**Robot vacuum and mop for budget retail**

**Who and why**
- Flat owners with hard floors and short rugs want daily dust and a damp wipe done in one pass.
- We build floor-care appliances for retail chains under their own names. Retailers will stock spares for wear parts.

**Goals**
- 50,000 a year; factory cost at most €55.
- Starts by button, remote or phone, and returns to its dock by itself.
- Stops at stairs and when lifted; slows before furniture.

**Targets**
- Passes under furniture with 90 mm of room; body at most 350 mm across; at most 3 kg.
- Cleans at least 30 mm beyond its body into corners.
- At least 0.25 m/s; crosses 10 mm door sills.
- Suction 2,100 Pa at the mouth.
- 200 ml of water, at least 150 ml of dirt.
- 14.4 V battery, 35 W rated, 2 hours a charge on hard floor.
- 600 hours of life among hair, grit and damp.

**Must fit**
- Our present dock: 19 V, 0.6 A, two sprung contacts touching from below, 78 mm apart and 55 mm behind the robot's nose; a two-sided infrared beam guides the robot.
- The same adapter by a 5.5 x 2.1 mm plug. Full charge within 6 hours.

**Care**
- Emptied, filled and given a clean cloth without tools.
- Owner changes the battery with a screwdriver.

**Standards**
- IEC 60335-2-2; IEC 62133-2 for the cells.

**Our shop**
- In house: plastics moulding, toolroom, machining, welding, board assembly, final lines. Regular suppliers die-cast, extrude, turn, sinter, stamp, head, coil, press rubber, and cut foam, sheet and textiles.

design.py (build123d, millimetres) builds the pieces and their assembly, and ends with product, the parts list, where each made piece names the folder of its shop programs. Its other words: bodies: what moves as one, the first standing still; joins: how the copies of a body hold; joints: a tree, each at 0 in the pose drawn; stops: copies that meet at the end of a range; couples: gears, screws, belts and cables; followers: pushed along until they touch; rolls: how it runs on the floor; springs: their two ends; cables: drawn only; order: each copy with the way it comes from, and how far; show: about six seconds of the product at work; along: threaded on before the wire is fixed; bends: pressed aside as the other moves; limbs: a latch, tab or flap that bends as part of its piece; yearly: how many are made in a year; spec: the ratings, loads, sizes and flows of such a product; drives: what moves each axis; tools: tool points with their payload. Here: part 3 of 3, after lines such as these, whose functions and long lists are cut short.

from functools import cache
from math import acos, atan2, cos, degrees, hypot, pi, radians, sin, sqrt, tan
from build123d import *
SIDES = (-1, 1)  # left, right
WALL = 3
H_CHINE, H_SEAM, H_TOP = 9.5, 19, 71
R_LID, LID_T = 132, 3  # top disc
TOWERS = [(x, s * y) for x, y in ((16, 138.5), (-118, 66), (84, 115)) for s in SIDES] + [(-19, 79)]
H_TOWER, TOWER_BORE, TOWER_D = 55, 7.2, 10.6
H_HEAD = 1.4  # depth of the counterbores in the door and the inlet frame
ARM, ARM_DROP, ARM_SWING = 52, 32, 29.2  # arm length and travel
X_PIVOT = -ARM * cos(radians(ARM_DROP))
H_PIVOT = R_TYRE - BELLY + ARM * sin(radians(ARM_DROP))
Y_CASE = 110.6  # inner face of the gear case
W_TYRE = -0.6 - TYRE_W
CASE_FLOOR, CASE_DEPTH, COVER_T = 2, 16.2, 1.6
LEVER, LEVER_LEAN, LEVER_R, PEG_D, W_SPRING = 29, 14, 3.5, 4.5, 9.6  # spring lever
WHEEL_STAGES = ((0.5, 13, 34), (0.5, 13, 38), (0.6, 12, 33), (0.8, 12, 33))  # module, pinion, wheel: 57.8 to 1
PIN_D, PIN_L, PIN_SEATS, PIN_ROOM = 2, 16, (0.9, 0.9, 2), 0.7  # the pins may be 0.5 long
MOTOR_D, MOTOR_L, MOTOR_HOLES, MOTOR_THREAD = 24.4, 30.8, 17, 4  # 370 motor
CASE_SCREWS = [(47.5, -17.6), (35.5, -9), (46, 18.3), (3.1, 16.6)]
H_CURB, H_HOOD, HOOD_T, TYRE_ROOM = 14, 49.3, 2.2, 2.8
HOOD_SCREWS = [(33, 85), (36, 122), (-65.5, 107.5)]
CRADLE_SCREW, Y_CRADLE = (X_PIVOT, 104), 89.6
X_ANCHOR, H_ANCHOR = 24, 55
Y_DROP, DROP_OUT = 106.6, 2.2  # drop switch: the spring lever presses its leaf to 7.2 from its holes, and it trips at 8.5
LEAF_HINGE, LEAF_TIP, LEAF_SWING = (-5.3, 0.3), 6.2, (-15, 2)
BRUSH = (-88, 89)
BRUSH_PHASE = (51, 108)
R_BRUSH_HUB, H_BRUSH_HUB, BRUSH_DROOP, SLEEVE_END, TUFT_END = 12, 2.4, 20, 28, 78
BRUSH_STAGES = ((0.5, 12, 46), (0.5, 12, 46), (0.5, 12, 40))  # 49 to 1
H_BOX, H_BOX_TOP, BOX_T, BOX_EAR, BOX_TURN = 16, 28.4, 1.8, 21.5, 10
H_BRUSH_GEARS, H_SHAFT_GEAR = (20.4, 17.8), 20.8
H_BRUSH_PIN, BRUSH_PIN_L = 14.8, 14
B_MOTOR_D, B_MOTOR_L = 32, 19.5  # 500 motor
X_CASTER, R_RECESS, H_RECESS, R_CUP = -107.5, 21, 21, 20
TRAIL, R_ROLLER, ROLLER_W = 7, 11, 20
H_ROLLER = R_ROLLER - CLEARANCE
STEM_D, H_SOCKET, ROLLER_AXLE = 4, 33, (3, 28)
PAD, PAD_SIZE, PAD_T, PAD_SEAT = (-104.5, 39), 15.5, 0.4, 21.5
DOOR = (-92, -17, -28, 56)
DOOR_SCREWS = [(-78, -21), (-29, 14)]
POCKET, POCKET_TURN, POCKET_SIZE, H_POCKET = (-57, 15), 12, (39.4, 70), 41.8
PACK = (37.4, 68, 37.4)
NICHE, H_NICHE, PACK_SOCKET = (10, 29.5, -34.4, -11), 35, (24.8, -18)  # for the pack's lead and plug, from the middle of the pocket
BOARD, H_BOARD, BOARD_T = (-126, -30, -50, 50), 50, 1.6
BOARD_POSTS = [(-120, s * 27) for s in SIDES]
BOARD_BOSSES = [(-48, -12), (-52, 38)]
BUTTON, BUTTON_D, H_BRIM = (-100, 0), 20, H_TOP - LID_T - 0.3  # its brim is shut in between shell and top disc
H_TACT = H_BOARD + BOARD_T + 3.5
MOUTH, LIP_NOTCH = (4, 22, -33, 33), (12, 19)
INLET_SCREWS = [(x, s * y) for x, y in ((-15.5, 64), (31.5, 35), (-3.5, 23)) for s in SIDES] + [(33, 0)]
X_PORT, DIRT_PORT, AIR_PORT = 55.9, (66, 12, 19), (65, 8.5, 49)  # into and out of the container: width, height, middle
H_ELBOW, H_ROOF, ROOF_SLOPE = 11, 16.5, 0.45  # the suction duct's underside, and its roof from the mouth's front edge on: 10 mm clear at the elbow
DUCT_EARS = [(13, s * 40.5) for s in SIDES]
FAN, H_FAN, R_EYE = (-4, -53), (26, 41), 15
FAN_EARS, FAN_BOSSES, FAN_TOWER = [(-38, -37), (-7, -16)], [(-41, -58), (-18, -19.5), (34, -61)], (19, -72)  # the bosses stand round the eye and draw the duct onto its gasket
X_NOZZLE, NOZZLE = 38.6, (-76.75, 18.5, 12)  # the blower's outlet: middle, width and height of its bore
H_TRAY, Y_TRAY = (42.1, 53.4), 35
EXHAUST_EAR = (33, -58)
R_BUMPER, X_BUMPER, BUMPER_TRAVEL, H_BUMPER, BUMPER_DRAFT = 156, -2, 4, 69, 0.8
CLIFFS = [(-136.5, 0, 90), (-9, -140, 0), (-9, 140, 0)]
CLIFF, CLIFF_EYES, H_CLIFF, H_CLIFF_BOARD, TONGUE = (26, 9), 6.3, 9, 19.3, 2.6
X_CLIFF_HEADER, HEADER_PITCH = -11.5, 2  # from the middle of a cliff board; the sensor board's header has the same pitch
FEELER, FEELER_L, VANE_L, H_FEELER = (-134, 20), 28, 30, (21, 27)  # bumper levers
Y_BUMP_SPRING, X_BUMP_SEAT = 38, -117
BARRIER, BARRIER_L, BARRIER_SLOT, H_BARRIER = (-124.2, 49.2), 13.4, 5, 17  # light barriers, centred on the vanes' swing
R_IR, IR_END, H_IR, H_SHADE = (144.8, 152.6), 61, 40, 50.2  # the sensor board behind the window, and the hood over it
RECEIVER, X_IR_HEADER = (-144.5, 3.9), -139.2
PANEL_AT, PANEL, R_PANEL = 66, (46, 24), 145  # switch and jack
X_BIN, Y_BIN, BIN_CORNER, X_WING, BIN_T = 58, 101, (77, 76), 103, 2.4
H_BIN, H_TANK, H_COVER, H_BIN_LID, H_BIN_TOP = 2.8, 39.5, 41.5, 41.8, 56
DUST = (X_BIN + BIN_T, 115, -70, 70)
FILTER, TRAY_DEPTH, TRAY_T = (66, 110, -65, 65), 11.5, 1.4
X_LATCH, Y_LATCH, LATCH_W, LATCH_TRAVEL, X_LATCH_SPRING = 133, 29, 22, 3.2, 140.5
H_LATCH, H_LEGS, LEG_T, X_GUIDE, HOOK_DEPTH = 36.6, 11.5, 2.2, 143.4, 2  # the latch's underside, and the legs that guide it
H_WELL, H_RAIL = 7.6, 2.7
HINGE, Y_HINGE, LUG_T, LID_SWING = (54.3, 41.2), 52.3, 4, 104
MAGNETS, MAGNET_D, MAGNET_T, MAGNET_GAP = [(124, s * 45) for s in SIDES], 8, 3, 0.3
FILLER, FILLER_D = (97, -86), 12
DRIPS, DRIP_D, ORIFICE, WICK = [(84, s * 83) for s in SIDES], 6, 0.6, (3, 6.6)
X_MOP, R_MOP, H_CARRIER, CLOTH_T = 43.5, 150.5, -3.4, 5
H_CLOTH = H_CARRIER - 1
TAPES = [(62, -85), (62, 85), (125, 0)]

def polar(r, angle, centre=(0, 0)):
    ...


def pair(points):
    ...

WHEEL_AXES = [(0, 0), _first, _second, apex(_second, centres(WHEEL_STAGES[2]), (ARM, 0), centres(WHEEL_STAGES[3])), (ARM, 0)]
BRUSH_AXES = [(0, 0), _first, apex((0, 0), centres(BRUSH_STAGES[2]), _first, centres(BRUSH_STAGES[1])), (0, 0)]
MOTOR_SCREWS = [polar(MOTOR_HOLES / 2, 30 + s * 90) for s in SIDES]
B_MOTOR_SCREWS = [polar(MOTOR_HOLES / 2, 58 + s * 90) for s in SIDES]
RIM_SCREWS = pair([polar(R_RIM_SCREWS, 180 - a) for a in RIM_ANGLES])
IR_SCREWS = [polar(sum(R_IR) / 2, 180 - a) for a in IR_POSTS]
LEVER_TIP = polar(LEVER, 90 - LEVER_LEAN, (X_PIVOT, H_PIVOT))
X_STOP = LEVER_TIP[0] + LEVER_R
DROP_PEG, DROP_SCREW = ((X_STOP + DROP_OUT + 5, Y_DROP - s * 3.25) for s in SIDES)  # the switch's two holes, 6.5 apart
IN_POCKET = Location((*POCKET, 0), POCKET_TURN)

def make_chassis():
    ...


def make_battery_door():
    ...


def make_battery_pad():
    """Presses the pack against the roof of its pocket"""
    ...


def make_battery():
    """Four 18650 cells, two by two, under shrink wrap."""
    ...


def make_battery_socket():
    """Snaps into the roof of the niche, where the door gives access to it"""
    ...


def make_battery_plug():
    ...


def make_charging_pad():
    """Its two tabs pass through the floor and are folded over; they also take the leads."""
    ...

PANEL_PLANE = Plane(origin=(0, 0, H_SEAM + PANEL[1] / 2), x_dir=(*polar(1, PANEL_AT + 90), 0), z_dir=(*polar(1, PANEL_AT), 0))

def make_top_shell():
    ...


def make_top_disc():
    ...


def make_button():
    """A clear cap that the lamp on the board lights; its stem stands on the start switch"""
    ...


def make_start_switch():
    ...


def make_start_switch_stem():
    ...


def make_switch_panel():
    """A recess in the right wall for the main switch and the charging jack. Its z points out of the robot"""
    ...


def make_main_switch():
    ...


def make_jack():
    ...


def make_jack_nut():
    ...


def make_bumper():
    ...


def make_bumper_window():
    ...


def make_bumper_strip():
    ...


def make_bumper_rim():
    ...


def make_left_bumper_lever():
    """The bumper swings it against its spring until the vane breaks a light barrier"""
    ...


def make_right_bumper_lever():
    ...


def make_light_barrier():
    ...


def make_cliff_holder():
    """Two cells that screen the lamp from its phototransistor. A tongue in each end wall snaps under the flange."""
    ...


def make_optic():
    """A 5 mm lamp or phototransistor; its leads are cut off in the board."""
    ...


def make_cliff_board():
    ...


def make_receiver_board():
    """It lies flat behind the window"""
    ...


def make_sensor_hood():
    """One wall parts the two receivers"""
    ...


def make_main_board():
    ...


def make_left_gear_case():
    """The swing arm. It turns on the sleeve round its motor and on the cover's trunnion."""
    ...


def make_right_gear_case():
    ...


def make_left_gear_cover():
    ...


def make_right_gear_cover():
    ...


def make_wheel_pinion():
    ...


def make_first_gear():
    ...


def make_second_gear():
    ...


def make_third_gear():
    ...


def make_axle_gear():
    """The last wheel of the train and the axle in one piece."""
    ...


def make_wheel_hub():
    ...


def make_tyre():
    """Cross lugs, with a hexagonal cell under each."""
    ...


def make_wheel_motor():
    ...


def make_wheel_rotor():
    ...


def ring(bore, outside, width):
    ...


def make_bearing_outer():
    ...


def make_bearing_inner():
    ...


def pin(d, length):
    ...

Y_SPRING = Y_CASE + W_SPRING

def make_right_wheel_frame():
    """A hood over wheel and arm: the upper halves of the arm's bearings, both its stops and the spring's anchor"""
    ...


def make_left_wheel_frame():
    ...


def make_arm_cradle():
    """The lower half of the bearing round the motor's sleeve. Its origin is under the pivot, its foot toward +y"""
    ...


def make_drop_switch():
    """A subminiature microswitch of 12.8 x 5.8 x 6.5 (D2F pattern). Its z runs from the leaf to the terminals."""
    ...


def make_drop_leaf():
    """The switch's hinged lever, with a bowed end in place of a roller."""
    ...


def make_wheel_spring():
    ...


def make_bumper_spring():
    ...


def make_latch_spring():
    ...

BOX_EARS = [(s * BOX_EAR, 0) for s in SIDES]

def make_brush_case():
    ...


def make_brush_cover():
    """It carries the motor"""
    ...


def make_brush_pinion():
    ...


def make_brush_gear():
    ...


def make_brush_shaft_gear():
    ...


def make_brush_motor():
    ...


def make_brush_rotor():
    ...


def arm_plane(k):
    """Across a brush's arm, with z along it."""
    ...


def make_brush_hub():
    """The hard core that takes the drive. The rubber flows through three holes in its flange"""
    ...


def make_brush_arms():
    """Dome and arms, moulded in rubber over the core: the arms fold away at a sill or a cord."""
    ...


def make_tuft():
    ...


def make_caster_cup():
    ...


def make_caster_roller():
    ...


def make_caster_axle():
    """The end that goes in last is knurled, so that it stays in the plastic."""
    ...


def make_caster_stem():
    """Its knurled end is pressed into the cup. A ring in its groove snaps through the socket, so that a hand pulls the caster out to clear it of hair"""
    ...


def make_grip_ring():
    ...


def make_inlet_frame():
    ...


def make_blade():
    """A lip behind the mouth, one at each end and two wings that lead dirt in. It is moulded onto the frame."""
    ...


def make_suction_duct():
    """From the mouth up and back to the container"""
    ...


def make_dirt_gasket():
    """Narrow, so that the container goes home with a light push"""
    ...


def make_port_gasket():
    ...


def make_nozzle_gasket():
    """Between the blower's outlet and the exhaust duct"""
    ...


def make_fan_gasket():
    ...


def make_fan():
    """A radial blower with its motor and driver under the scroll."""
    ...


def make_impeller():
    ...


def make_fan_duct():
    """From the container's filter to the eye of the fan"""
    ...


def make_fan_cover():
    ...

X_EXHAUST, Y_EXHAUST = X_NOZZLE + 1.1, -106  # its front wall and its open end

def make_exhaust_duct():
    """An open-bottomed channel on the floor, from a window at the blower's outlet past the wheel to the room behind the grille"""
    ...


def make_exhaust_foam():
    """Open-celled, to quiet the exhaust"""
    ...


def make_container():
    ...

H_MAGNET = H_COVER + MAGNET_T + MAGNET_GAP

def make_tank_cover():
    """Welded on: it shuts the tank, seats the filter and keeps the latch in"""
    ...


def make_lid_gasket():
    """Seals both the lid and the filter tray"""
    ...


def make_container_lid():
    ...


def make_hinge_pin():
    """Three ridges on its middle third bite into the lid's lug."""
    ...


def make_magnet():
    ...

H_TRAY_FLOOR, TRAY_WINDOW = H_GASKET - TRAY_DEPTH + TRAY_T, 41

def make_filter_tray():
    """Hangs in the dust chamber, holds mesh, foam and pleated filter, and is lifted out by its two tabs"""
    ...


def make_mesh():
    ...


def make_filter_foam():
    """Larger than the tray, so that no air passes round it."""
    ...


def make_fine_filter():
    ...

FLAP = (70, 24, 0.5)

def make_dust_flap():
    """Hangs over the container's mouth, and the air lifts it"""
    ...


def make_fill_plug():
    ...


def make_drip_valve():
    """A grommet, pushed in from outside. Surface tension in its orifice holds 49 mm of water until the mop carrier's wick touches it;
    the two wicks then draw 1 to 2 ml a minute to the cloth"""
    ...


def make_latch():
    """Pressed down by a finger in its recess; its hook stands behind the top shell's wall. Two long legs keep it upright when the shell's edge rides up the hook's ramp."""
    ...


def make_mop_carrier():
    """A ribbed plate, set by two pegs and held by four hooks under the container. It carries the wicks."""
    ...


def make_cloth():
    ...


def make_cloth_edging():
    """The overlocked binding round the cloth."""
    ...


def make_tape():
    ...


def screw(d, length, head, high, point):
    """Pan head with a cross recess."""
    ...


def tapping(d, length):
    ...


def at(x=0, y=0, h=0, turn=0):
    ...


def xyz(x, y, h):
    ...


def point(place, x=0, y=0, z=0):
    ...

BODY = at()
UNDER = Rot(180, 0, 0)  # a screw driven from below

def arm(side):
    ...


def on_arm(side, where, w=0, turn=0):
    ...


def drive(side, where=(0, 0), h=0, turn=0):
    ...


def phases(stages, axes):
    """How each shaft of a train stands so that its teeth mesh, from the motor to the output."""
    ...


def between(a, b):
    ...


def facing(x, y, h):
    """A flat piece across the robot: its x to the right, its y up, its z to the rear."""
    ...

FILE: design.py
def spring_ends(side):
    return xyz(LEVER_TIP[0] - PEG_D / 2, side * Y_SPRING, LEVER_TIP[1]), xyz(X_ANCHOR + PEG_D / 2, side * Y_SPRING, H_ANCHOR)


def brush(side):
    return at(BRUSH[0], side * BRUSH[1], 0, BRUSH_PHASE[side > 0])


WHEEL_PHASES, BRUSH_PHASES = phases(WHEEL_STAGES, WHEEL_AXES), phases(BRUSH_STAGES, BRUSH_AXES)
AXLE = WHEEL_AXES[-1]
SWITCHES = BODY * PANEL_PLANE.location
X_FILTER = sum(FILTER[:2]) / 2
H_FEELER_MID = sum(H_FEELER) / 2
H_MOTOR = H_BOX_TOP + BOX_T
CLIFF_PLACES = [at(x, y, 0, turn) for x, y, turn in CLIFFS]
DROP_PLACES = [Plane(xyz(X_STOP + DROP_OUT, s * Y_DROP, H_HOOD + 2.9), x_dir=(0, s, 0), z_dir=(1, 0, 0)).location for s in SIDES]
SOCKET_PLACE = BODY * IN_POCKET * Pos(*PACK_SOCKET, H_NICHE)
FLAP_PLACE = facing(DUST[0] + 0.16, 0, DIRT_PORT[2] + 4) * Rot(-0.55, 0, 0)


def brush_phases(side):
    """The train turned on until the square of its shaft stands as the brush does."""
    out = BRUSH_PHASE[side > 0] - 90 - side * (90 + BOX_TURN)
    turns = [out]
    for _, small, large in reversed(BRUSH_STAGES):
        turns.insert(0, -turns[0] * large / small)
    return [a + b for a, b in zip(BRUSH_PHASES, turns)]


if __name__ == "__main__":
    st2, st22, st29 = tapping(2, 10), tapping(2.2, 6.5), tapping(2.9, 9.5)
    m25, m3 = screw(2.5, 5, 5, 2.1, (0.3, 0.3)), screw(3, 5, 5.6, 2.4, (0.3, 0.3))
    gear_pin, brush_pin, wick, magnet = pin(PIN_D, PIN_L), pin(PIN_D, BRUSH_PIN_L), pin(*WICK), make_magnet()
    assembly = Compound(children=[
        BODY * make_chassis(),  # Chassis-1
        BODY * make_top_shell(),  # Top shell-1
        *[at(x, y, H_TOWER - WALL) * UNDER * st29 for x, y in TOWERS],  # Shell screw
        at(h=H_TOP - LID_T + 0.05) * make_top_disc(),  # Top disc-1
        at(*BUTTON) * make_button(),  # Button-1
        at(*BUTTON, H_BOARD + BOARD_T) * make_start_switch(),  # Start switch-1
        at(*BUTTON, H_BOARD + BOARD_T) * make_start_switch_stem(),  # Start switch stem-1
        SWITCHES * make_switch_panel(),  # Switch panel-1
        SWITCHES * Pos(-8, 0, R_PANEL) * make_main_switch(),  # Main switch-1
        SWITCHES * Pos(12, 0, R_PANEL) * make_jack(),  # Charging jack-1
        SWITCHES * Pos(12, 0, R_PANEL - 6) * make_jack_nut(),  # Jack nut-1
        at(h=H_BOARD) * make_main_board(),  # Main board-1
        *[at(x, y, H_BOARD + BOARD_T) * st22 for x, y in BOARD_POSTS + BOARD_BOSSES],  # Board screw
        at(*POCKET, H_POCKET - PACK[2], POCKET_TURN) * make_battery(),  # Battery-1
        SOCKET_PLACE * make_battery_socket(),  # Battery socket-1
        SOCKET_PLACE * make_battery_plug(),  # Battery plug-1
        at(*POCKET, WALL, POCKET_TURN) * make_battery_pad(),  # Battery pad-1
        BODY * make_battery_door(),  # Battery door-1
        *[at(x, y, H_HEAD) * UNDER * st22 for x, y in DOOR_SCREWS],  # Door screw
        *[at(x, y, -PAD_T) * make_charging_pad() for x, y in pair([PAD])],  # Charging pad
        # Bumper and sensors
        BODY * make_bumper(),  # Bumper-1
        BODY * make_bumper_window(),  # Bumper window-1
        BODY * make_bumper_strip(),  # Bumper strip-1
        BODY * make_bumper_rim(),  # Bumper rim-1
        *[at(x, y, H_SEAM - 1.6) * UNDER * st22 for x, y in RIM_SCREWS],  # Rim screw
        at(h=H_IR) * make_receiver_board(),  # Receiver board-1
        BODY * make_sensor_hood(),  # Sensor hood-1

        *[at(x, y, H_SHADE + 1.4) * tapping(2.2, 16) for x, y in IR_SCREWS],  # Receiver screw
        at(FEELER[0], -FEELER[1]) * make_left_bumper_lever(),  # Left bumper lever-1
        at(*FEELER) * make_right_bumper_lever(),  # Right bumper lever-1
        *[at(x, y, H_FEELER[1] + 0.2) * ring(2.7, 7, 0.5) for x, y in pair([FEELER])],  # Lever washer
        *[at(x, y, H_FEELER[1] + 0.7) * st22 for x, y in pair([FEELER])],  # Lever screw
        *[facing(FEELER[0] + 1.3, s * Y_BUMP_SPRING, H_FEELER_MID) * make_bumper_spring() for s in SIDES],  # Bumper spring
        *[at(x, y, H_BARRIER) * make_light_barrier() for x, y in pair([BARRIER])],  # Collision sensor
        *[at(x + 7, y, H_BARRIER + 1.6) * st22 for x, y in pair([BARRIER])],  # Sensor screw
        *[place * make_cliff_holder() for place in CLIFF_PLACES],  # Cliff holder
        *[place * Pos(0, 0, H_CLIFF_BOARD) * make_cliff_board() for place in CLIFF_PLACES],  # Cliff board
        *[place * Pos(-CLIFF_EYES, 0, H_CLIFF_BOARD) * UNDER * make_optic() for place in CLIFF_PLACES],  # Cliff lamp
        *[place * Pos(CLIFF_EYES, 0, H_CLIFF_BOARD) * UNDER * make_optic() for place in CLIFF_PLACES],  # Cliff phototransistor
        *[place * Pos(0, 0, H_CLIFF_BOARD + 1) * st22 for place in CLIFF_PLACES],  # Cliff screw
        # Wheel modules
        arm(-1) * make_left_gear_case(),  # Left gear case-1
        arm(1) * make_right_gear_case(),  # Right gear case-1
        arm(-1) * make_left_gear_cover(),  # Left gear cover-1
        arm(1) * make_right_gear_cover(),  # Right gear cover-1
        *[on_arm(s, c, CASE_DEPTH + COVER_T) * st22 for s in SIDES for c in CASE_SCREWS],  # Case screw
        *[on_arm(s, (0, 0), 0, 30) * make_wheel_motor() for s in SIDES],  # Wheel motor
        *[on_arm(s, (0, 0)) * make_wheel_rotor() for s in SIDES],  # Wheel rotor
        *[on_arm(s, c, CASE_FLOOR) * m3 for s in SIDES for c in MOTOR_SCREWS],  # Wheel motor screw
        *[on_arm(s, (0, 0), 2.2, WHEEL_PHASES[0]) * make_wheel_pinion() for s in SIDES],  # Wheel pinion
        *[on_arm(s, WHEEL_AXES[1], 0, WHEEL_PHASES[1]) * make_first_gear() for s in SIDES],  # First gear
        *[on_arm(s, WHEEL_AXES[2], 0, WHEEL_PHASES[2]) * make_second_gear() for s in SIDES],  # Second gear
        *[on_arm(s, WHEEL_AXES[3], 0, WHEEL_PHASES[3]) * make_third_gear() for s in SIDES],  # Third gear
        *[on_arm(s, AXLE) * make_axle_gear() for s in SIDES],  # Axle gear
        *[on_arm(s, c, seat) * gear_pin for s in SIDES for c, seat in zip(WHEEL_AXES[1:4], PIN_SEATS)],  # Wheel gear pin
        *[on_arm(s, AXLE, -3) * make_bearing_outer() for s in SIDES],  # Wheel bearing outer ring
        *[on_arm(s, AXLE, -3) * make_bearing_inner() for s in SIDES],  # Wheel bearing inner ring
        *[on_arm(s, AXLE) * make_wheel_hub() for s in SIDES],  # Wheel hub
        *[on_arm(s, AXLE) * make_tyre() for s in SIDES],  # Tyre
        *[on_arm(s, AXLE, W_TYRE + 1.9) * ring(3.2, 7, 0.5) for s in SIDES],  # Wheel washer
        *[on_arm(s, AXLE, W_TYRE + 1.9) * UNDER * st29 for s in SIDES],  # Wheel screw
        BODY * make_left_wheel_frame(),  # Left wheel frame-1
        BODY * make_right_wheel_frame(),  # Right wheel frame-1
        *[at(x, s * y, H_CURB + WALL) * st29 for s in SIDES for x, y in HOOD_SCREWS],  # Frame screw
        *[at(X_PIVOT, s * Y_CRADLE, 0, 90 - s * 90) * make_arm_cradle() for s in SIDES],  # Arm cradle
        *[at(x, y, H_HEAD) * UNDER * st22 for x, y in pair([CRADLE_SCREW])],  # Cradle screw
        *[between(*spring_ends(s)) * make_wheel_spring() for s in SIDES],  # Wheel spring
        *[place * make_drop_switch() for place in DROP_PLACES],  # Drop switch
        *[place * make_drop_leaf() for place in DROP_PLACES],  # Drop switch lever
        *[at(x, y, H_HOOD + 5.8) * st2 for x, y in pair([DROP_SCREW])],  # Drop switch screw
        # Side brushes
        *[drive(s) * make_brush_case() for s in SIDES],  # Brush gear case
        *[drive(s) * make_brush_cover() for s in SIDES],  # Brush gear cover
        *[drive(s, c, H_MOTOR) * st29 for s in SIDES for c in BOX_EARS],  # Brush drive screw
        *[drive(s, (0, 0), H_MOTOR, 58) * UNDER * make_brush_motor() for s in SIDES],  # Brush motor
        *[drive(s, (0, 0), H_MOTOR) * UNDER * make_brush_rotor() for s in SIDES],  # Brush rotor
        *[drive(s, c, H_BOX_TOP) * UNDER * m25 for s in SIDES for c in B_MOTOR_SCREWS],  # Brush motor screw
        *[drive(s, (0, 0), 24, brush_phases(s)[0]) * make_brush_pinion() for s in SIDES],  # Brush pinion
        *[drive(s, BRUSH_AXES[k + 1], H_BRUSH_GEARS[k], brush_phases(s)[k + 1]) * make_brush_gear() for s in SIDES for k in (0, 1)],  # Brush gear
        *[drive(s, c, H_BRUSH_PIN) * brush_pin for s in SIDES for c in BRUSH_AXES[1:3]],  # Brush gear pin
        *[brush(s) * make_brush_shaft_gear() for s in SIDES],  # Brush shaft gear
        *[brush(s) * make_brush_hub() for s in SIDES],  # Side brush
        *[brush(s) * make_brush_arms() for s in SIDES],  # Brush arms
        *[brush(s) * arm_plane(k).offset(SLEEVE_END).location * make_tuft() for s in SIDES for k in range(3)],  # Bristle tuft
        *[brush(s) * Pos(0, 0, 5.2) * UNDER * st22 for s in SIDES],  # Brush screw
        # Caster
        at(X_CASTER) * make_caster_cup(),  # Caster cup-1
        at(X_CASTER + TRAIL, 0, H_ROLLER) * Rot(90, 0, 0) * make_caster_roller(),  # Caster roller-1
        at(X_CASTER + TRAIL, ROLLER_AXLE[1] / 2, H_ROLLER) * Rot(90, 0, 0) * make_caster_axle(),  # Caster axle-1
        at(X_CASTER) * make_caster_stem(),  # Caster stem-1
        at(X_CASTER, 0, H_SOCKET) * make_grip_ring(),  # Caster grip ring-1
        # Air
        BODY * make_inlet_frame(),  # Inlet frame-1
        BODY * make_blade(),  # Inlet blade-1
        *[at(x, y, H_HEAD) * UNDER * st22 for x, y in INLET_SCREWS],  # Inlet screw
        BODY * make_suction_duct(),  # Suction duct-1
        *[at(x, y, H_ELBOW + WALL) * st29 for x, y in DUCT_EARS + [EXHAUST_EAR]],  # Duct screw
        facing(X_PORT, 0, 0) * make_dirt_gasket(),  # Dirt gasket-1
        facing(X_PORT, 0, 0) * make_port_gasket(),  # Port gasket-1
        at(*FAN) * make_fan(),  # Fan-1
        at(*FAN) * make_impeller(),  # Fan impeller-1
        *[at(x, y, H_FAN[0] + WALL) * st29 for x, y in FAN_EARS],  # Fan screw
        at(*FAN_TOWER, H_FAN[0] - 8 - WALL) * UNDER * st29,  # Fan screw-3
        at(*FAN, H_TRAY[0] - 1.6) * make_fan_gasket(),  # Fan gasket-1
        BODY * make_fan_duct(),  # Fan duct-1
        BODY * make_fan_cover(),  # Fan cover-1
        *[at(x, y, H_TRAY[0] + 2.2) * st29 for x, y in FAN_BOSSES],  # Fan duct screw
        BODY * make_exhaust_duct(),  # Exhaust duct-1
        facing(X_EXHAUST, NOZZLE[0], WALL + 0.1) * Rot(0.55, 0, 0) * Pos(0, sum(H_FAN) / 2 - WALL - 0.1, -2) * make_nozzle_gasket(),  # Nozzle gasket-1
        at(59.4, Y_EXHAUST, WALL + 0.1) * Rot(90 - 0.55, 0, 0) * Pos(0, 20) * make_exhaust_foam(),  # Exhaust foam-1
        # Container and mop
        BODY * make_container(),  # Container-1
        BODY * make_tank_cover(),  # Tank cover-1
        at(h=H_COVER) * make_lid_gasket(),  # Lid gasket-1
        BODY * make_container_lid(),  # Container lid-1
        *[at(HINGE[0], s * (Y_HINGE + 6), HINGE[1]) * Rot(s * 90, 0, 0) * make_hinge_pin() for s in SIDES],  # Hinge pin
        *[at(x, y, h) * magnet for h in (H_COVER, H_MAGNET) for x, y in MAGNETS],  # Lid magnet
        BODY * make_filter_tray(),  # Filter tray-1
        at(X_FILTER, 0, H_TRAY_FLOOR) * make_mesh(),  # Filter mesh-1
        at(X_FILTER, 0, H_TRAY_FLOOR + 0.5) * make_filter_foam(),  # Filter foam-1
        at(X_FILTER, 0, H_TRAY_FLOOR + 3.5) * make_fine_filter(),  # HEPA filter-1
        FLAP_PLACE * make_dust_flap(),  # Dust flap-1
        at(*FILLER, H_COVER) * make_fill_plug(),  # Fill plug-1
        *[at(x, y, H_BIN + BIN_T) * make_drip_valve() for x, y in DRIPS],  # Drip valve
        *[at(x, y, H_CLOTH - 0.3) * wick for x, y in DRIPS],  # Wick
        BODY * make_latch(),  # Latch-1
        at(X_LATCH_SPRING, 0, H_WELL) * make_latch_spring(),  # Latch spring-1
        BODY * make_mop_carrier(),  # Mop carrier-1
        *[at(x, y, H_CARRIER - 0.5) * make_tape() for x, y in TAPES],  # Hook tape
        *[at(x, y, H_CLOTH) * make_tape() for x, y in TAPES],  # Loop tape
        at(h=H_CLOTH) * make_cloth(),  # Mop cloth-1
        at(h=H_CLOTH) * make_cloth_edging(),  # Cloth edging-1
    ])


# ---------------------------------------------------------------- product

BLACK, GLOSS, SMOKE, WHITE = "#1b1b1d plastic", "#0c0c0e plastic", "#303234 plastic", "#e8e6dc plastic"
POM = "acetal (POM)"


def made(material, finish, *names, **more):
    return {n: {"folder": n.lower().replace(" ", "_"), "material": material, "finish": finish, **more} for n in names}


def bought(what, *names, **more):
    return {n: {"bought": what, **more} for n in names}


def copies(name, first, last=None):
    return [f"{name}-{k}" for k in (range(first, last + 1) if last else range(1, first + 1))]


def face_threads(d, pitch):
    return [{"male": False, "d": d, "pitch": pitch, "from": [0, s * MOTOR_HOLES / 2, 0], "to": [0, s * MOTOR_HOLES / 2, -MOTOR_THREAD]} for s in SIDES]


WHEEL_MOTOR = "370 brushed DC motor 12 V 5 W 5600 rpm 8 mNm with knurled shaft, Hall encoder and suppression capacitors"
BRUSH_MOTOR = "500 brushed DC motor 12 V 1.2 W 7000 rpm 1.8 mNm with knurled shaft and suppression capacitor"
BLOWER = "brushless blower motor 14.4 V 22 W 3000 Pa 23000 rpm with driver and Hall sensor"
MICROSWITCH, TACT, TAPE = "subminiature microswitch 30 V 0.1 A, D2F pattern, with simulated-roller lever and its own spring", "tactile switch 6 x 6 x 5, 12 V 50 mA", "hook-and-loop tape 20 x 50"

pieces = {
    **made("PC-ABS", BLACK, "Chassis", "Top shell"),
    **made("ABS", BLACK, "Switch panel", "Battery door", "Bumper", "Bumper rim", "Sensor hood", "Inlet frame", "Suction duct", "Fan duct", "Fan cover", "Exhaust duct",
           "Left wheel frame", "Right wheel frame", "Brush gear cover", "Filter tray", "Latch", "Mop carrier"),
    **made("ABS", GLOSS, "Left gear case", "Right gear case", "Wheel hub"),
    **made("ABS", SMOKE, "Container", "Tank cover", "Container lid"),
    **made("PC", GLOSS, "Top disc", "Bumper window", "Cliff holder"),
    **made("PC", "clear", "Button"),
    **made("PP", BLACK, "Side brush"),
    **made(POM, WHITE, "Wheel pinion", "Second gear", "Axle gear", "Brush pinion", "Brush shaft gear", "Arm cradle"),
    **made("PA6", WHITE, "First gear", "Third gear", "Brush gear"),
    **made(POM, GLOSS, "Left bumper lever", "Right bumper lever", "Caster cup"),
    **made("PA6", GLOSS, "Caster roller", "Left gear cover", "Right gear cover", "Brush gear case"),
    **made("TPE", "#2a2a2c rubber", "Tyre", "Inlet blade"),
    **made("TPE", "#1b1b1d rubber", "Brush arms"),
    **made("rubber EPDM", "black rubber", "Bumper strip", "Dust flap"),
    **made("silicone", "grey rubber", "Fill plug", "Drip valve"),
    **made("foam", "dark grey foam", "Dirt gasket", "Port gasket", "Nozzle gasket", "Fan gasket", "Lid gasket", "Battery pad", "Exhaust foam", "Filter foam"),
    **made("fabric", "white fabric", "Filter mesh"),
    **made("fabric", "#8cc8f2 fabric", "Mop cloth"),
    **made("steel DC01", "nickel", "Charging pad", set=True),
    **made("cold-heading steel C10C", "zinc steel", "Caster stem", "Caster axle"),
    **made("spring steel", "steel", "Wheel spring", "Bumper spring"),
    **made("stainless steel 304", "stainless steel", "Latch spring"),
    **made("FR4", "green", "Main board"),
    **made("FR4", "black", "Cliff board", "Receiver board"),
    **bought("TAPPING 2.9x9.5", "Shell screw", "Wheel screw", "Frame screw", "Brush drive screw", "Duct screw", "Fan screw", "Fan duct screw"),
    **bought("TAPPING 2.2x6.5", "Door screw", "Brush screw", "Lever screw", "Sensor screw", "Cliff screw", "Board screw"),
    **bought("TAPPING 2.2x6.5", "Rim screw", "Case screw", "Cradle screw", "Inlet screw", finish="blackened steel"),
    **bought("TAPPING 2.2x16", "Receiver screw"),
    **bought("TAPPING 2x10", "Drop switch screw"),
    **bought("ISO7045 M3x5", "Wheel motor screw"),  # with a locking patch
    **bought("ISO7045 M2.5x5", "Brush motor screw"),  # with a locking patch
    **bought("ISO7089 M3", "Wheel washer"),
    **bought("plain washer 2.7 x 7 x 0.5", "Lever washer", material="steel", finish="zinc steel", grams=0.1),
    **bought("ISO2338 2x16", "Wheel gear pin"),
    **bought("ISO2338 2x14", "Brush gear pin"),
    **bought("grooved pin 2 x 12 to ISO 8742", "Hinge pin", material="stainless steel 304", finish="stainless steel", grams=0.3),
    **bought("round-wire snap ring 4 x 0.4", "Caster grip ring", material="spring steel", finish="steel", grams=0.01, flexible=True),
    **bought("MAGNET 8x3", "Lid magnet"),
    **bought("BEARING 688", "Wheel bearing outer ring", "Wheel bearing inner ring"),
    **bought("ISO4035 M8x1", "Jack nut"),
    **bought("JACK 5.5x2.1", "Charging jack"),
    **bought("snap-in rocker switch 19 x 12.7, 30 V 6 A", "Main switch", material="PA6", finish="black plastic", grams=4),
    **bought(WHEEL_MOTOR, "Wheel motor", material="steel", finish="zinc steel", grams=54, threads=face_threads(3, 0.5)),
    **bought(WHEEL_MOTOR, "Wheel rotor", material="steel", finish="steel", grams=2.7),
    **bought(BRUSH_MOTOR, "Brush motor", material="steel", finish="zinc steel", grams=42, threads=face_threads(2.5, 0.45)),
    **bought(BRUSH_MOTOR, "Brush rotor", material="steel", finish="steel", grams=0.7),
    **bought(BLOWER, "Fan", material="PBT-GF30", finish="black plastic", grams=90),
    **bought(BLOWER, "Fan impeller", material="PBT-GF30", finish="white plastic", grams=30),
    **bought("lithium-ion battery pack 14.4 V 2.4 Ah, 4 x 18650, with protection board, thermistor and lead", "Battery", material="PVC", finish="#2f6fc0 plastic", grams=195),
    **bought("snap-in panel socket, 3 poles at 3 mm, 5 A", "Battery socket", material="PA6", finish="white plastic", grams=1),
    **bought("latching plug, 3 poles at 3 mm, 5 A", "Battery plug", material="PA6", finish="white plastic", grams=0.7),
    **bought(MICROSWITCH, "Drop switch", material="PA6", finish="black plastic", grams=0.7),
    **bought(MICROSWITCH, "Drop switch lever", material="stainless steel 304", finish="stainless steel", grams=0.15),
    **bought(TACT, "Start switch", material="PA6", finish="black plastic", grams=0.25),
    **bought(TACT, "Start switch stem", material="PA6", finish="black plastic", grams=0.04),
    **bought("slotted light barrier 3.3 V 20 mA, 5 mm gap, wired", "Collision sensor", material="PC", finish="black plastic", grams=1.5),
    **bought("infrared LED 5 mm 940 nm 0.03 W, 60 degree beam", "Cliff lamp", material="PC", finish="#3a3d48 plastic", grams=0.3),
    **bought("phototransistor 5 mm 940 nm, 60 degree view", "Cliff phototransistor", material="PC", finish=GLOSS, grams=0.3),
    **bought("tuft of nylon bristles 0.2 x 57", "Bristle tuft", material="PA6", finish="#141414 plastic", grams=0.3, flexible=True),
    **bought("pleated HEPA filter 127 x 41 x 8 with a soft rim", "HEPA filter", material="felt", finish="white fabric", grams=12),
    **bought("felt wick 3 x 6.6", "Wick", material="felt", finish="white fabric", grams=0.02),
    **bought(TAPE, "Hook tape", "Loop tape", material="fabric", finish="white fabric", grams=0.4),
    **bought("overlock binding, polyester", "Cloth edging", material="fabric", finish="#b4d4f4 fabric", grams=5),
}

UP, DOWN, FRONT, REAR = [0, 0, 1], [0, 0, -1], [-1, 0, 0], [1, 0, 0]
bodies = {
    "frame": [],
    "bumper": ["Bumper-1", "Bumper window-1", "Bumper strip-1", "Bumper rim-1", "Receiver board-1", "Sensor hood-1", *copies("Rim screw", 4), *copies("Receiver screw", 4)],
    "caster": ["Caster cup-1", "Caster axle-1", "Caster stem-1", "Caster grip ring-1"],
    "caster roller": ["Caster roller-1"],
    "impeller": ["Fan impeller-1"],
    "button": ["Button-1", "Start switch stem-1"],
    "container": ["Container-1", "Tank cover-1", "Lid gasket-1", "Filter tray-1", "Filter mesh-1", "Filter foam-1", "HEPA filter-1", "Dust flap-1", "Fill plug-1", *copies("Drip valve", 2),
                  *copies("Wick", 2), *copies("Lid magnet", 2), "Latch spring-1", "Mop carrier-1", *copies("Hook tape", 3), *copies("Loop tape", 3), "Mop cloth-1", "Cloth edging-1"],
    "container lid": ["Container lid-1", *copies("Hinge pin", 2), *copies("Lid magnet", 3, 4)],
    "latch": ["Latch-1"],
}
joints = [
    # A knock from the side also yaws the bumper a little in its slots and works one lever only
    {"name": "bumper", "type": "slide", "on": "frame", "moves": "bumper", "at": xyz(*TOWERS[3], H_TOWER + 1.2), "axis": REAR, "range": [0, BUMPER_TRAVEL]},
    {"name": "caster swivel", "type": "hinge", "on": "frame", "moves": "caster", "at": xyz(X_CASTER, 0, H_RECESS + 6), "axis": UP},
    {"name": "caster roller", "type": "hinge", "on": "caster", "moves": "caster roller", "at": xyz(X_CASTER + TRAIL, 0, H_ROLLER), "axis": [0, -1, 0]},
    {"name": "fan", "type": "hinge", "on": "frame", "moves": "impeller", "at": xyz(*FAN, H_FAN[0]), "axis": UP},
    # The cap only stands on the switch's stem, with 0.35 of play above its brim
    {"name": "button", "type": "slide", "on": "frame", "moves": "button", "at": xyz(*BUTTON, H_TACT), "axis": DOWN, "range": [0, 0.3], "holds_by": ["Start switch stem-1", "Start switch-1"]},
    {"name": "container", "type": "slide", "on": "frame", "moves": "container", "at": xyz(100, 0, H_BIN), "axis": REAR, "range": [0, 125], "comes_out": True, "after": {"latch": LATCH_TRAVEL}},
    {"name": "latch", "type": "slide", "on": "container", "moves": "latch", "at": xyz(X_LATCH_SPRING, 0, H_TANK), "axis": DOWN, "range": [0, LATCH_TRAVEL]},
    # Two pairs of magnets hold the lid shut on its gasket, and a hand opens it
    {"name": "container lid", "type": "hinge", "on": "container", "moves": "container lid", "at": xyz(HINGE[0], 0, HINGE[1]), "axis": [0, -1, 0], "range": [0, LID_SWING],
     "after": {"latch": LATCH_TRAVEL, "container": 125}, "holds_by": "hand"},
]
stops = [
    {"joint": "bumper", "at": 0, "between": ["Bumper-1", "Chassis-1"]},
    {"joint": "bumper", "at": BUMPER_TRAVEL, "between": ["Bumper-1", "Top shell-1"]},
    {"joint": "container lid", "at": LID_SWING, "between": ["Container lid-1", "Container-1"]},
    {"joint": "latch", "at": 0, "between": ["Latch-1", "Tank cover-1"]},
    {"joint": "latch", "at": LATCH_TRAVEL, "between": ["Latch-1", "Container-1"]},
]
joins = [
    ["Top disc-1", "Top shell-1", "glue"], ["Start switch-1", "Main board-1", "solder"], ["Battery pad-1", "Battery door-1", "glue"],
    ["Bumper window-1", "Bumper-1", "glue"], ["Bumper strip-1", "Bumper-1", "glue"], ["Caster axle-1", "Caster cup-1", "press"], ["Caster stem-1", "Caster cup-1", "press"],
    ["Caster grip ring-1", "Caster stem-1", "snap"], ["Inlet blade-1", "Inlet frame-1", "overmould"],
    ["Dirt gasket-1", "Suction duct-1", "glue"], ["Port gasket-1", "Fan duct-1", "glue"], ["Fan gasket-1", "Fan duct-1", "glue"], ["Nozzle gasket-1", "Exhaust duct-1", "glue"],
    ["Fan cover-1", "Fan duct-1", "weld"], ["Exhaust foam-1", "Exhaust duct-1", "glue"], ["Tank cover-1", "Container-1", "weld"], ["Lid gasket-1", "Tank cover-1", "glue"],
    ["Dust flap-1", "Container-1", "glue"], ["Fill plug-1", "Tank cover-1", "press"], ["Mop carrier-1", "Container-1", "snap"], ["Cloth edging-1", "Mop cloth-1", "sew"],
    ["Main switch-1", "Switch panel-1", "press"], ["Battery socket-1", "Chassis-1", "press"], ["Battery plug-1", "Battery socket-1", "press"],  # each snaps in by catches of its own
]
for k in (1, 2, 3):
    joins += [[f"Cliff holder-{k}", "Chassis-1", "snap"], [f"Cliff lamp-{k}", f"Cliff board-{k}", "solder"], [f"Cliff phototransistor-{k}", f"Cliff board-{k}", "solder"],
              [f"Hook tape-{k}", "Mop carrier-1", "glue"], [f"Loop tape-{k}", "Mop cloth-1", "sew"]]  # the two tapes hook into each other and peel apart
springs = [{"copy": "Latch spring-1", "from": ["container", xyz(X_LATCH_SPRING, 0, H_WELL)], "to": ["latch", xyz(X_LATCH_SPRING, 0, H_LATCH)]}]
drives = [{"joint": "fan", "by": ["Fan-1", "Fan impeller-1"], "rated": 0.007, "peak": 0.014, "speed": 138000}]
couples, followers, bends, modules = [], [], [], []


def hinge(name, on, where, axis, **more):
    return {"name": name, "type": "hinge", "on": on, "moves": name, "at": where, "axis": axis, **more}


def put(what, way, travel=25):
    return {"put": what if isinstance(what, list) else [what], "from": way, "travel": travel}


for k, (s, side, Side) in enumerate(((-1, "left", "Left"), (1, "right", "Right")), 1):
    n = lambda name: f"{name}-{k}"
    some = lambda name, count: copies(name, count * (k - 1) + 1, count * k)
    case, cover, hood, feeler = (f"{Side} {name}-1" for name in ("gear case", "gear cover", "wheel frame", "bumper lever"))
    out, across = [0, s, 0], [0, -1, 0]
    bodies |= {
        f"{side} arm": [case, cover, n("Wheel motor"), n("Wheel bearing outer ring"), *some("Case screw", 4), *some("Wheel motor screw", 2), *some("Wheel gear pin", 3)],
        f"{side} wheel": [n("Tyre"), n("Wheel hub"), n("Axle gear"), n("Wheel bearing inner ring"), n("Wheel washer"), n("Wheel screw")],
        f"{side} third gear": [n("Third gear")], f"{side} second gear": [n("Second gear")], f"{side} first gear": [n("First gear")],
        f"{side} wheel rotor": [n("Wheel rotor"), n("Wheel pinion")],
        f"{side} brush": [n("Side brush"), n("Brush arms"), n("Brush shaft gear"), n("Brush screw"), *some("Bristle tuft", 3)],
        f"{side} brush gear 1": some("Brush gear", 2)[:1], f"{side} brush gear 2": some("Brush gear", 2)[1:],
        f"{side} brush rotor": [n("Brush rotor"), n("Brush pinion")],
        f"{side} bumper lever": [feeler], f"{side} drop lever": [n("Drop switch lever")],
    }
    wheel_train = [f"{side} {name}" for name in ("wheel rotor", "first gear", "second gear", "third gear", "wheel")]
    brush_train = [f"{side} {name}" for name in ("brush rotor", "brush gear 1", "brush gear 2", "brush")]
    joints += [
        hinge(f"{side} arm", "frame", point(arm(s)), across, range=[0, ARM_SWING]),
        *(hinge(name, f"{side} arm", point(on_arm(s, c)), across) for name, c in zip(wheel_train, WHEEL_AXES)),
        *(hinge(name, "frame", point(drive(s, c, H_BOX)), [0, 0, s]) for name, c in zip(brush_train, BRUSH_AXES)),
        hinge(f"{side} bumper lever", "frame", xyz(FEELER[0], s * FEELER[1], H_FEELER_MID), [0, 0, -s], range=[0, 9]),
        hinge(f"{side} drop lever", "frame", point(DROP_PLACES[k - 1], LEAF_HINGE[0], 0, LEAF_HINGE[1]), [0, 0, -s], range=list(LEAF_SWING)),
    ]
    for train, gears, stages in ((wheel_train, [n("Wheel pinion"), n("First gear"), n("Second gear"), n("Third gear"), n("Axle gear")], WHEEL_STAGES),
                                 (brush_train, [n("Brush pinion"), *some("Brush gear", 2), n("Brush shaft gear")], BRUSH_STAGES)):
        couples += [{"follows": train[i], "drive": train[i + 1], "ratio": -large / small, "between": gears[i:i + 2]} for i, (_, small, large) in reversed(list(enumerate(stages)))]
    drives += [{"joint": f"{side} wheel", "by": [n("Wheel motor"), n("Wheel rotor")], "rated": 0.25, "peak": 0.6, "speed": 480},
               {"joint": f"{side} brush", "by": [n("Brush motor"), n("Brush rotor")], "rated": 0.04, "peak": 0.1, "speed": 850}]
    stops += [{"joint": f"{side} arm", "at": end, "between": [case, hood]} for end in (0, ARM_SWING)]
    followers += [{"joint": f"{side} bumper lever", "between": [feeler, "Bumper-1"], "toward": -1}, {"joint": f"{side} drop lever", "between": [n("Drop switch lever"), case], "toward": -1}]
    springs += [{"copy": n("Wheel spring"), "from": [f"{side} arm", spring_ends(s)[0]], "to": ["frame", spring_ends(s)[1]]},
                {"copy": n("Bumper spring"), "from": ["frame", xyz(X_BUMP_SEAT, s * Y_BUMP_SPRING, H_FEELER_MID)], "to": [f"{side} bumper lever", xyz(FEELER[0] + 1.3, s * Y_BUMP_SPRING, H_FEELER_MID)]}]
    bends += [[tuft, n("Tyre")] for tuft in some("Bristle tuft", 3)]  # they also brush the hub, and the floor bends them up
    # The tyre is stretched over its hub's keys, the pad's tabs are folded over, and a wire anchor holds each tuft
    joins += [[n("Wheel pinion"), n("Wheel rotor"), "press"], [n("Brush pinion"), n("Brush rotor"), "press"], [n("Tyre"), n("Wheel hub"), "press"], [n("Wheel bearing outer ring"), case, "press"],
              [n("Wheel bearing inner ring"), n("Axle gear"), "press"], [n("Charging pad"), "Chassis-1", "stake"], [n("Hinge pin"), "Container lid-1", "press"],
              [n("Drip valve"), "Container-1", "press"], [n("Wick"), "Mop carrier-1", "press"], [n("Lid magnet"), "Tank cover-1", "glue"], [f"Lid magnet-{k + 2}", "Container lid-1", "glue"],
              *([p, case, "press"] for p in some("Wheel gear pin", 3)), *([p, n("Brush gear case"), "press"] for p in some("Brush gear pin", 2)),
              [n("Brush arms"), n("Side brush"), "overmould"], *([t, n("Brush arms"), "press"] for t in some("Bristle tuft", 3))]
    inward = [0, -s, 0]
    modules += [
        {"group": f"{side} wheel unit", "steps": [
            {"put": [case]}, put([n("Wheel motor"), n("Wheel rotor")], inward, 40), put(some("Wheel motor screw", 2), out), put(n("Wheel pinion"), out), put(some("Wheel gear pin", 3), out),
            put([n("Wheel bearing outer ring"), n("Wheel bearing inner ring")], out), put(n("First gear"), out), put(n("Second gear"), out), put(n("Third gear"), out), put(n("Axle gear"), out, 40),
            put(cover, out), put(some("Case screw", 4), out), put(n("Wheel hub"), inward), put(n("Tyre"), inward), put(n("Wheel washer"), inward), put(n("Wheel screw"), inward)]},
        put(n("Arm cradle"), UP, 80), put(n("Cradle screw"), DOWN), put(f"@{side} wheel unit", UP, 110),
        put(hood, UP, 70), put(some("Frame screw", 3), UP, 60), put([n("Drop switch"), n("Drop switch lever")], UP), put(n("Drop switch screw"), UP), put(n("Wheel spring"), UP),
        {"group": f"{side} brush motor unit", "steps": [
            {"put": [n("Brush gear cover")]}, put([n("Brush motor"), n("Brush rotor")], UP), put(some("Brush motor screw", 2), DOWN), put(n("Brush pinion"), DOWN)]},
        put(n("Brush gear case"), UP, 60), put(some("Brush gear pin", 2), UP, 60), put(n("Brush shaft gear"), UP, 60), put(some("Brush gear", 2)[1], UP, 60), put(some("Brush gear", 2)[0], UP, 60),
        put(f"@{side} brush motor unit", UP, 60), put(some("Brush drive screw", 2), UP, 50),
        put(n("Collision sensor"), UP, 60), put(n("Sensor screw"), UP, 60), put(feeler, UP, 50), put(n("Lever washer"), UP, 50), put(n("Lever screw"), UP, 50), put(n("Bumper spring"), UP, 50),
    ]

panel_out = [*polar(1, PANEL_AT), 0]
panel_in = [-v for v in panel_out]
order = [
    {"put": ["Chassis-1"]}, put(copies("Charging pad", 2), DOWN), put("Battery socket-1", DOWN, 50),
    *(step for k in (1, 2, 3) for step in (
        {"group": f"cliff board {k}", "steps": [{"put": [f"Cliff board-{k}"]}, put([f"Cliff lamp-{k}", f"Cliff phototransistor-{k}"], DOWN)]},
        put(f"Cliff holder-{k}", UP, 70), put(f"@cliff board {k}", UP, 70), put(f"Cliff screw-{k}", UP, 60))),
    {"group": "caster", "steps": [{"put": ["Caster cup-1"]}, put("Caster roller-1", DOWN), put("Caster axle-1", [0, 1, 0], 40), put("Caster stem-1", UP), put("Caster grip ring-1", UP)]},
    put("@caster", DOWN, 45),
    *modules,
    put("Suction duct-1", UP, 70), put(copies("Duct screw", 2), UP, 60), put("Dirt gasket-1", REAR, 10),
    {"group": "exhaust duct", "steps": [{"put": ["Exhaust duct-1"]}, put("Nozzle gasket-1", FRONT)]},
    put("@exhaust duct", UP, 70), put("Duct screw-3", UP, 60), put("Exhaust foam-1", [0, -1, 0], 6),
    put(["Fan-1", "Fan impeller-1"], UP, 70), put(copies("Fan screw", 2), UP, 50), put("Fan screw-3", DOWN, 30),
    {"group": "fan duct", "steps": [{"put": ["Fan duct-1"]}, put("Fan cover-1", UP), put("Fan gasket-1", DOWN), put("Port gasket-1", REAR)]},
    put("@fan duct", UP, 40), put(copies("Fan duct screw", len(FAN_BOSSES)), UP, 40),
    {"group": "main board", "steps": [{"put": ["Main board-1"]}, put(["Start switch-1", "Start switch stem-1"], UP)]},
    put("@main board", UP), put(copies("Board screw", 4), UP),
    {"group": "switch panel", "steps": [{"put": ["Switch panel-1"]}, put("Main switch-1", panel_out), put("Charging jack-1", panel_out), put("Jack nut-1", panel_in)]},
    put("@switch panel", UP, 60),
    {"group": "sensor board", "steps": [{"put": ["Receiver board-1"]}, put("Sensor hood-1", UP)]},
    {"group": "bumper", "steps": [{"put": ["Bumper-1"]}, put("Bumper window-1", FRONT, 140), put("Bumper strip-1", FRONT, 90), put("@sensor board", REAR, 160), put(copies("Receiver screw", 4), UP, 35)]},
    {"put": ["@bumper"], "path": [[0, 0, 4], [-160, 0, 0]]},  # its lugs drop in behind their stops, which hold it against the springs while the shell goes on
    {"group": "lid", "steps": [{"put": ["Container lid-1"]}, put(copies("Lid magnet", 3, 4), DOWN)]},
    {"group": "container", "steps": [
        {"put": ["Container-1"]}, put(copies("Drip valve", 2), DOWN), put("Dust flap-1", UP, 40), put("Latch spring-1", UP, 40), put("Latch-1", UP, 40), put("Tank cover-1", UP, 30),
        put("Lid gasket-1", UP), put("Fill plug-1", UP), put("Filter tray-1", UP), put("Filter mesh-1", UP), put("Filter foam-1", UP), put("HEPA filter-1", UP),
        put(copies("Lid magnet", 2), UP), put("@lid", UP, 30), put("Hinge pin-1", [0, -1, 0], 12), put("Hinge pin-2", [0, 1, 0], 12)]},
    put("@container", REAR, 120),
    {"group": "top", "steps": [{"put": ["Top shell-1"]}, put("Button-1", UP), put("Top disc-1", UP)]},
    put("@top", UP, 70), put(copies("Shell screw", len(TOWERS)), DOWN, 70),
    put("Bumper rim-1", DOWN, 50), put(copies("Rim screw", 4), DOWN),

    {"group": "inlet", "steps": [{"put": ["Inlet frame-1"]}, put("Inlet blade-1", DOWN)]},
    put("@inlet", DOWN), put(copies("Inlet screw", len(INLET_SCREWS)), DOWN),
    {"group": "door", "steps": [{"put": ["Battery door-1"]}, put("Battery pad-1", UP)]},
    put("Battery plug-1", DOWN, 50), put("Battery-1", DOWN, 50),
    {"put": ["@door"], "turn": {"at": xyz(0, DOOR[3], 0), "axis": REAR, "angle": 25}, "path": [[0, -0.8, -0.8], [0, 0, -25]]}, put(copies("Door screw", 2), DOWN),
    *(step for k, s in enumerate(SIDES, 1) for step in (
        {"group": f"brush {k}", "steps": [{"put": [f"Side brush-{k}"]}, put(f"Brush arms-{k}", DOWN)] + [
            put(f"Bristle tuft-{3 * k - 2 + i}", list((brush(s) * arm_plane(i).location).z_axis.direction), 12) for i in range(3)]},
        put(f"@brush {k}", DOWN), put(f"Brush screw-{k}", DOWN))),
    # The edging is overlocked onto the cloth
    {"group": "mop", "steps": [{"put": ["Mop cloth-1"]}, {"put": ["Cloth edging-1"], "in_place": "threaded"}, put(copies("Loop tape", 3), UP), put(copies("Hook tape", 3), UP), put("Mop carrier-1", UP),
                               put(copies("Wick", 2), UP)]},
    put("@mop", DOWN),
]

# Rails and what hangs on them
#   VBAT  14.4 V (12 to 16.8), 2.55 A at full suction: pack -> battery socket -> J1 -> 4 A fuse -> main switch (J2) -> VM. The pack has its own protection board; its thermistor goes to the charger
#   VM    14.4 V: wheel motors, 0.35 A, each on a DRV8870 bridge that limits it to 1 A (J5, J6); brush motors, 0.1 A, each on a DRV8870 that limits it to 0.15 A, or 0.1 N m at the brush (J7, J8);
#   +3V3  0.5 A, step-down from VM or VIN, whichever is higher: controller, Wi-Fi module, buzzer, drop switches (J10, J11), receivers (J17); and, switched off at rest, wheel encoders (J5, J6),
#         collision sensors (J15, J16), cliff sensors (J12 to J14) and obstacle sensors (J17)
#   VIN   19 V, 0.6 A from the dock's pads (J3) or the jack (J4), through a diode each and a fuse to the BQ24650, which charges the pack by itself (0.59 A, 16.76 V), a flat one too, with the main switch on or off
#   The main switch cuts all drives; the controller stops them on a dropped or stalled wheel, a jammed brush or at a cliff, and slows them before an obstacle. There is no brake: the bridges short the wheel motors.
SOCKETS = {  # x, y, turn, poles
    "J1": (-35, -8, 90, 3), "J2": (-35, 8, 90, 2), "J3": (-121.5, 15, 90, 2), "J4": (-35, 21, 90, 2), "J9": (-35, -25, 90, 4), "J14": (-121.5, -15.5, 90, 3), "J17": (-121.5, 0, 90, 8),
    **{f"J{first + i}": (x, s * 45.8, 0, poles) for first, x, poles in ((5, -50, 5), (7, -78, 2), (10, -37, 2), (12, -65, 3), (15, -110, 3)) for i, s in enumerate(SIDES)},
}
POWER_SOCKETS = ("J1", "J2")  # JST XH; the others are JST PH
H_PLUG = H_BOARD + BOARD_T + 6


def lead(d, colours, socket, *way, start="frame", side=1, tags=None, pins=None):
    """Wires side by side along a way of points, and from above into their socket. They start at the first point, at their tags, or at a connector's pins, pin 1 first."""
    x, y, turn, poles = SOCKETS[socket]
    points = [Vector(xyz(a, side * b, h)) for a, b, h in way] + [Vector(xyz(x, y, H_PLUG))]
    legs = [(b - a).normalized() for a, b in zip(points, points[1:])]
    heads = [legs[0], *((a + b).normalized() for a, b in zip(legs, legs[1:])), Vector(DOWN)]
    steps = [Vector(*polar(2.5 if socket in POWER_SOCKETS else 2, turn))]
    for head in reversed(heads[:-1]):
        steps.insert(0, (steps[0] - head * steps[0].dot(head)).normalized() * (d + 0.05))
    if pins and steps[0].dot(Vector(pins[-1]) - Vector(pins[0])) < 0:  # the lead takes half a twist
        steps[1] = heads[1].cross(steps[1])
    tags = pins or tags and sorted(tags, key=lambda tag: steps[0].dot(Vector(tag)))
    wires = []
    for k, colour in enumerate(colours.split()):
        through = [["frame", list(p + step * (k - (poles - 1) / 2)), list(head)] for p, step, head in zip(points, steps, heads)]
        through[0][:2] = start, tags[k] if tags else through[0][1]
        wires += [{"d": d, "finish": f"{colour} rubber", "through": through}] if colour != "-" else []
    return wires


def pack_wire(k, colour):
    """It hangs in a loop, long enough for the pack to come out before its plug is pulled."""
    down, up = 1.4 * k - 13, -3 * k
    way = [((PACK[0] / 2 - PACK_SOCKET[0], down, -6), (1, 0, 0)), ((0, down, -12), DOWN), ((0, down, -21), DOWN), ((0, (down + up) / 2, (down - up) / 2 - 21), (0, 1, 0)), ((0, up, -21), UP), ((0, up, -15), UP)]
    return {"d": 1.3, "finish": f"{colour} rubber", "through": [["frame", point(SOCKET_PLACE, *p), point(Rot(0, 0, POCKET_TURN), *head)] for p, head in way]}


def header(place, poles):
    """The pins of a header, from pin 1 at its +y end."""
    return [point(place, 0, HEADER_PITCH * ((poles - 1) / 2 - k)) for k in range(poles)]


H_HEADER = H_CLIFF_BOARD + 7
CLIFF_PINS = [header(place * Pos(X_CLIFF_HEADER, 0, H_HEADER), 3) for place in CLIFF_PLACES]  # lamp, signal, ground
cables = [
    # Battery plug and socket, from their -y end: plus (red), thermistor (white), minus (black)
    *(pack_wire(k, colour) for k, colour in enumerate(("black", "white", "red"), -1)),
    *lead(1.6, "red white black", "J1", (-29, 2.5, H_NICHE + 8), (-26.5, 1.5, 49), (-23.5, -3, 55.5), (-28, -8, 62), pins=[point(SOCKET_PLACE, 0, 3 * k, 8) for k in (-1, 0, 1)]),
    *lead(1.6, "red red", "J2", (59.5, 114, 31), (54, 104, 36), (48.5, 85, 48), (42, 55, 58.5), (10, 30, 59), (-15, 13, 59), (-29, 8, 62), tags=[point(SWITCHES, s * 3.5 - 8, 0, R_PANEL - 17) for s in SIDES]),
    *lead(1.3, "red black", "J4", (42.7, 125.5, 31), (44.5, 121.5, 35), (50.5, 112, 46), (49, 88, 55), (35, 60, 59), (0, 35, 59), (-17, 25, 59), (-29, 21, 62)),
    *lead(1.2, "red black blue yellow", "J9", (-17, -55, 12.4), (-33, -50, 14.5), (-45, -48, 23), (-48, -44, 38), (-38, -33, 46.8), (-25.5, -27, 49), (-24, -25, 56), (-29, -25, 62)),
    *lead(1.3, "red -", "J3", (PAD[0], 33.3, WALL + PAD_T), (-105, 30, 22), (-112, 19, 36), (-126, 17, 44), (-130, 15, 54), (-127.5, 15, 62)),
    *lead(1.3, "- black", "J3", (PAD[0], -33.3, WALL + PAD_T), (-105, -30, 22), (-112, -13, 38), (-124, 12, 43), (-130, 15, 54), (-127.5, 15, 62)),
    *lead(1, "red blue black", "J14", (CLIFFS[0][0], X_CLIFF_HEADER, H_HEADER), (-134, -13.5, 33), (-131, -15.5, 42), (-130.5, -15.5, 54), (-127.5, -15.5, 62), pins=CLIFF_PINS[0]),
    *lead(1, "red black orange white grey yellow green blue", "J17", (X_IR_HEADER, 0, H_IR + 8), (-138, 0, 54), (-133.5, 0, 59), (-127, 0, 62), start="bumper",
          pins=header(at(X_IR_HEADER, 0, H_IR + 8, 180), 8)),
]
for i, (s, side) in enumerate(zip(SIDES, ("left", "right"))):
    motor, drop = drive(s, (0, 0), H_MOTOR, 58), DROP_PLACES[i]
    cables += [
        *lead(1, "red white black orange yellow", f"J{5 + i}", (X_PIVOT - 3, Y_CASE - MOTOR_L - 2.6, H_PIVOT + 8.5), (-49, 70, 37), (-52, 63, 48), (-51, 59, 58), (-50, 52, 62.5), start=f"{side} arm", side=s),
        *lead(1.2, "red black", f"J{7 + i}", (BRUSH[0], BRUSH[1], 52), (-86, 82, 58), (-80, 62, 61), (-78, 51, 62.5), side=s, tags=[point(motor, 0, k * (B_MOTOR_D / 2 - 3), B_MOTOR_L + 2.5) for k in SIDES]),
        *lead(1, "grey black", f"J{10 + i}", (-22, Y_DROP, 52), (-18.5, 105, 58), (-23, 94, 61), (-34, 70, 59), (-37, 51, 62.5), side=s, tags=[point(drop, k * 5.08, 0, 9.5) for k in SIDES]),
        *lead(1, "red blue black", f"J{12 + i}", (CLIFFS[2][0] + X_CLIFF_HEADER, CLIFFS[2][1], H_HEADER), (-21, 139, 42), (-28, 134, 52.5), (-45, 131, 53), (-60, 129.5, 53.5), (-66, 118, 55), (-66, 100, 57), (-65, 75, 58), (-65, 51, 62.5),
              side=s, pins=CLIFF_PINS[1 + i]),
        *lead(1, "red green black", f"J{15 + i}", (BARRIER[0], BARRIER[1] + BARRIER_L / 2, 20), (-124, 58.7, 23.5), (-123.5, 58.2, 36), (-116, 55.5, 52), (-111, 52, 61.5), side=s),
    ]

product = {
    "name": "Robot vacuum and mop",
    "yearly": 50000,
    "pieces": pieces, "bodies": bodies, "joins": joins, "joints": joints, "stops": stops, "couples": couples, "followers": followers, "springs": springs, "bends": bends,
    "drives": drives, "cables": cables, "order": order,
    "limbs": [{"name": "dust flap", "of": "Dust flap-1", "box": [[-40, -14, -1], [40, 5, 2]], "at": point(FLAP_PLACE, 0, 5, FLAP[2]), "axis": [0, -1, 0], "range": [0, 55]}],
    "tools": [{"on": "Container-1", "at": xyz(100, 0, 20), "payload_kg": 0.2}],  # the water in the tank
    "rolls": {"along": FRONT, "wheels": [["left wheel", "Tyre-1"], ["right wheel", "Tyre-2"]]},
    "show": [
        {"move": {"left arm": ARM_SWING, "right arm": ARM_SWING}, "seconds": 0.6},
        {"move": {"roll": 260, "left brush": 720, "right brush": 720, "fan": 3600, "caster roller": 1350, "dust flap": 45}, "seconds": 2.2, "steady": True},
        {"move": {"bumper": BUMPER_TRAVEL}, "seconds": 0.3},
        {"move": {"roll": 160, "bumper": 0, "caster swivel": 180, "left brush": 1080, "right brush": 1080, "fan": 5400}, "seconds": 1.1},
        {"move": {"roll": 400, "caster swivel": 360, "caster roller": 2600, "left brush": 1620, "right brush": 1620, "fan": 8100}, "seconds": 1.5, "steady": True},
        {"move": {"dust flap": 0, "latch": LATCH_TRAVEL}, "seconds": 0.4},
    ],
    "spec": {"size": [310, 310, None], "grams": 2530, "volts": 14.4, "watts": 35, "run_hours": 2, "flows": [
        {"of": "air", "bar": 0.021, "in": xyz(sum(MOUTH[:2]) / 2, 0, 2), "out": xyz(58, -102, 24), "open": {"dust flap": 45}, "bore": 6},
        {"of": "water", "bar": 0.003, "in": xyz(*FILLER, 30), "out": xyz(*DRIPS[0], H_BIN + BIN_T + 0.7), "bore": 0.8}]},  # from there the wick draws the water through the orifice
}
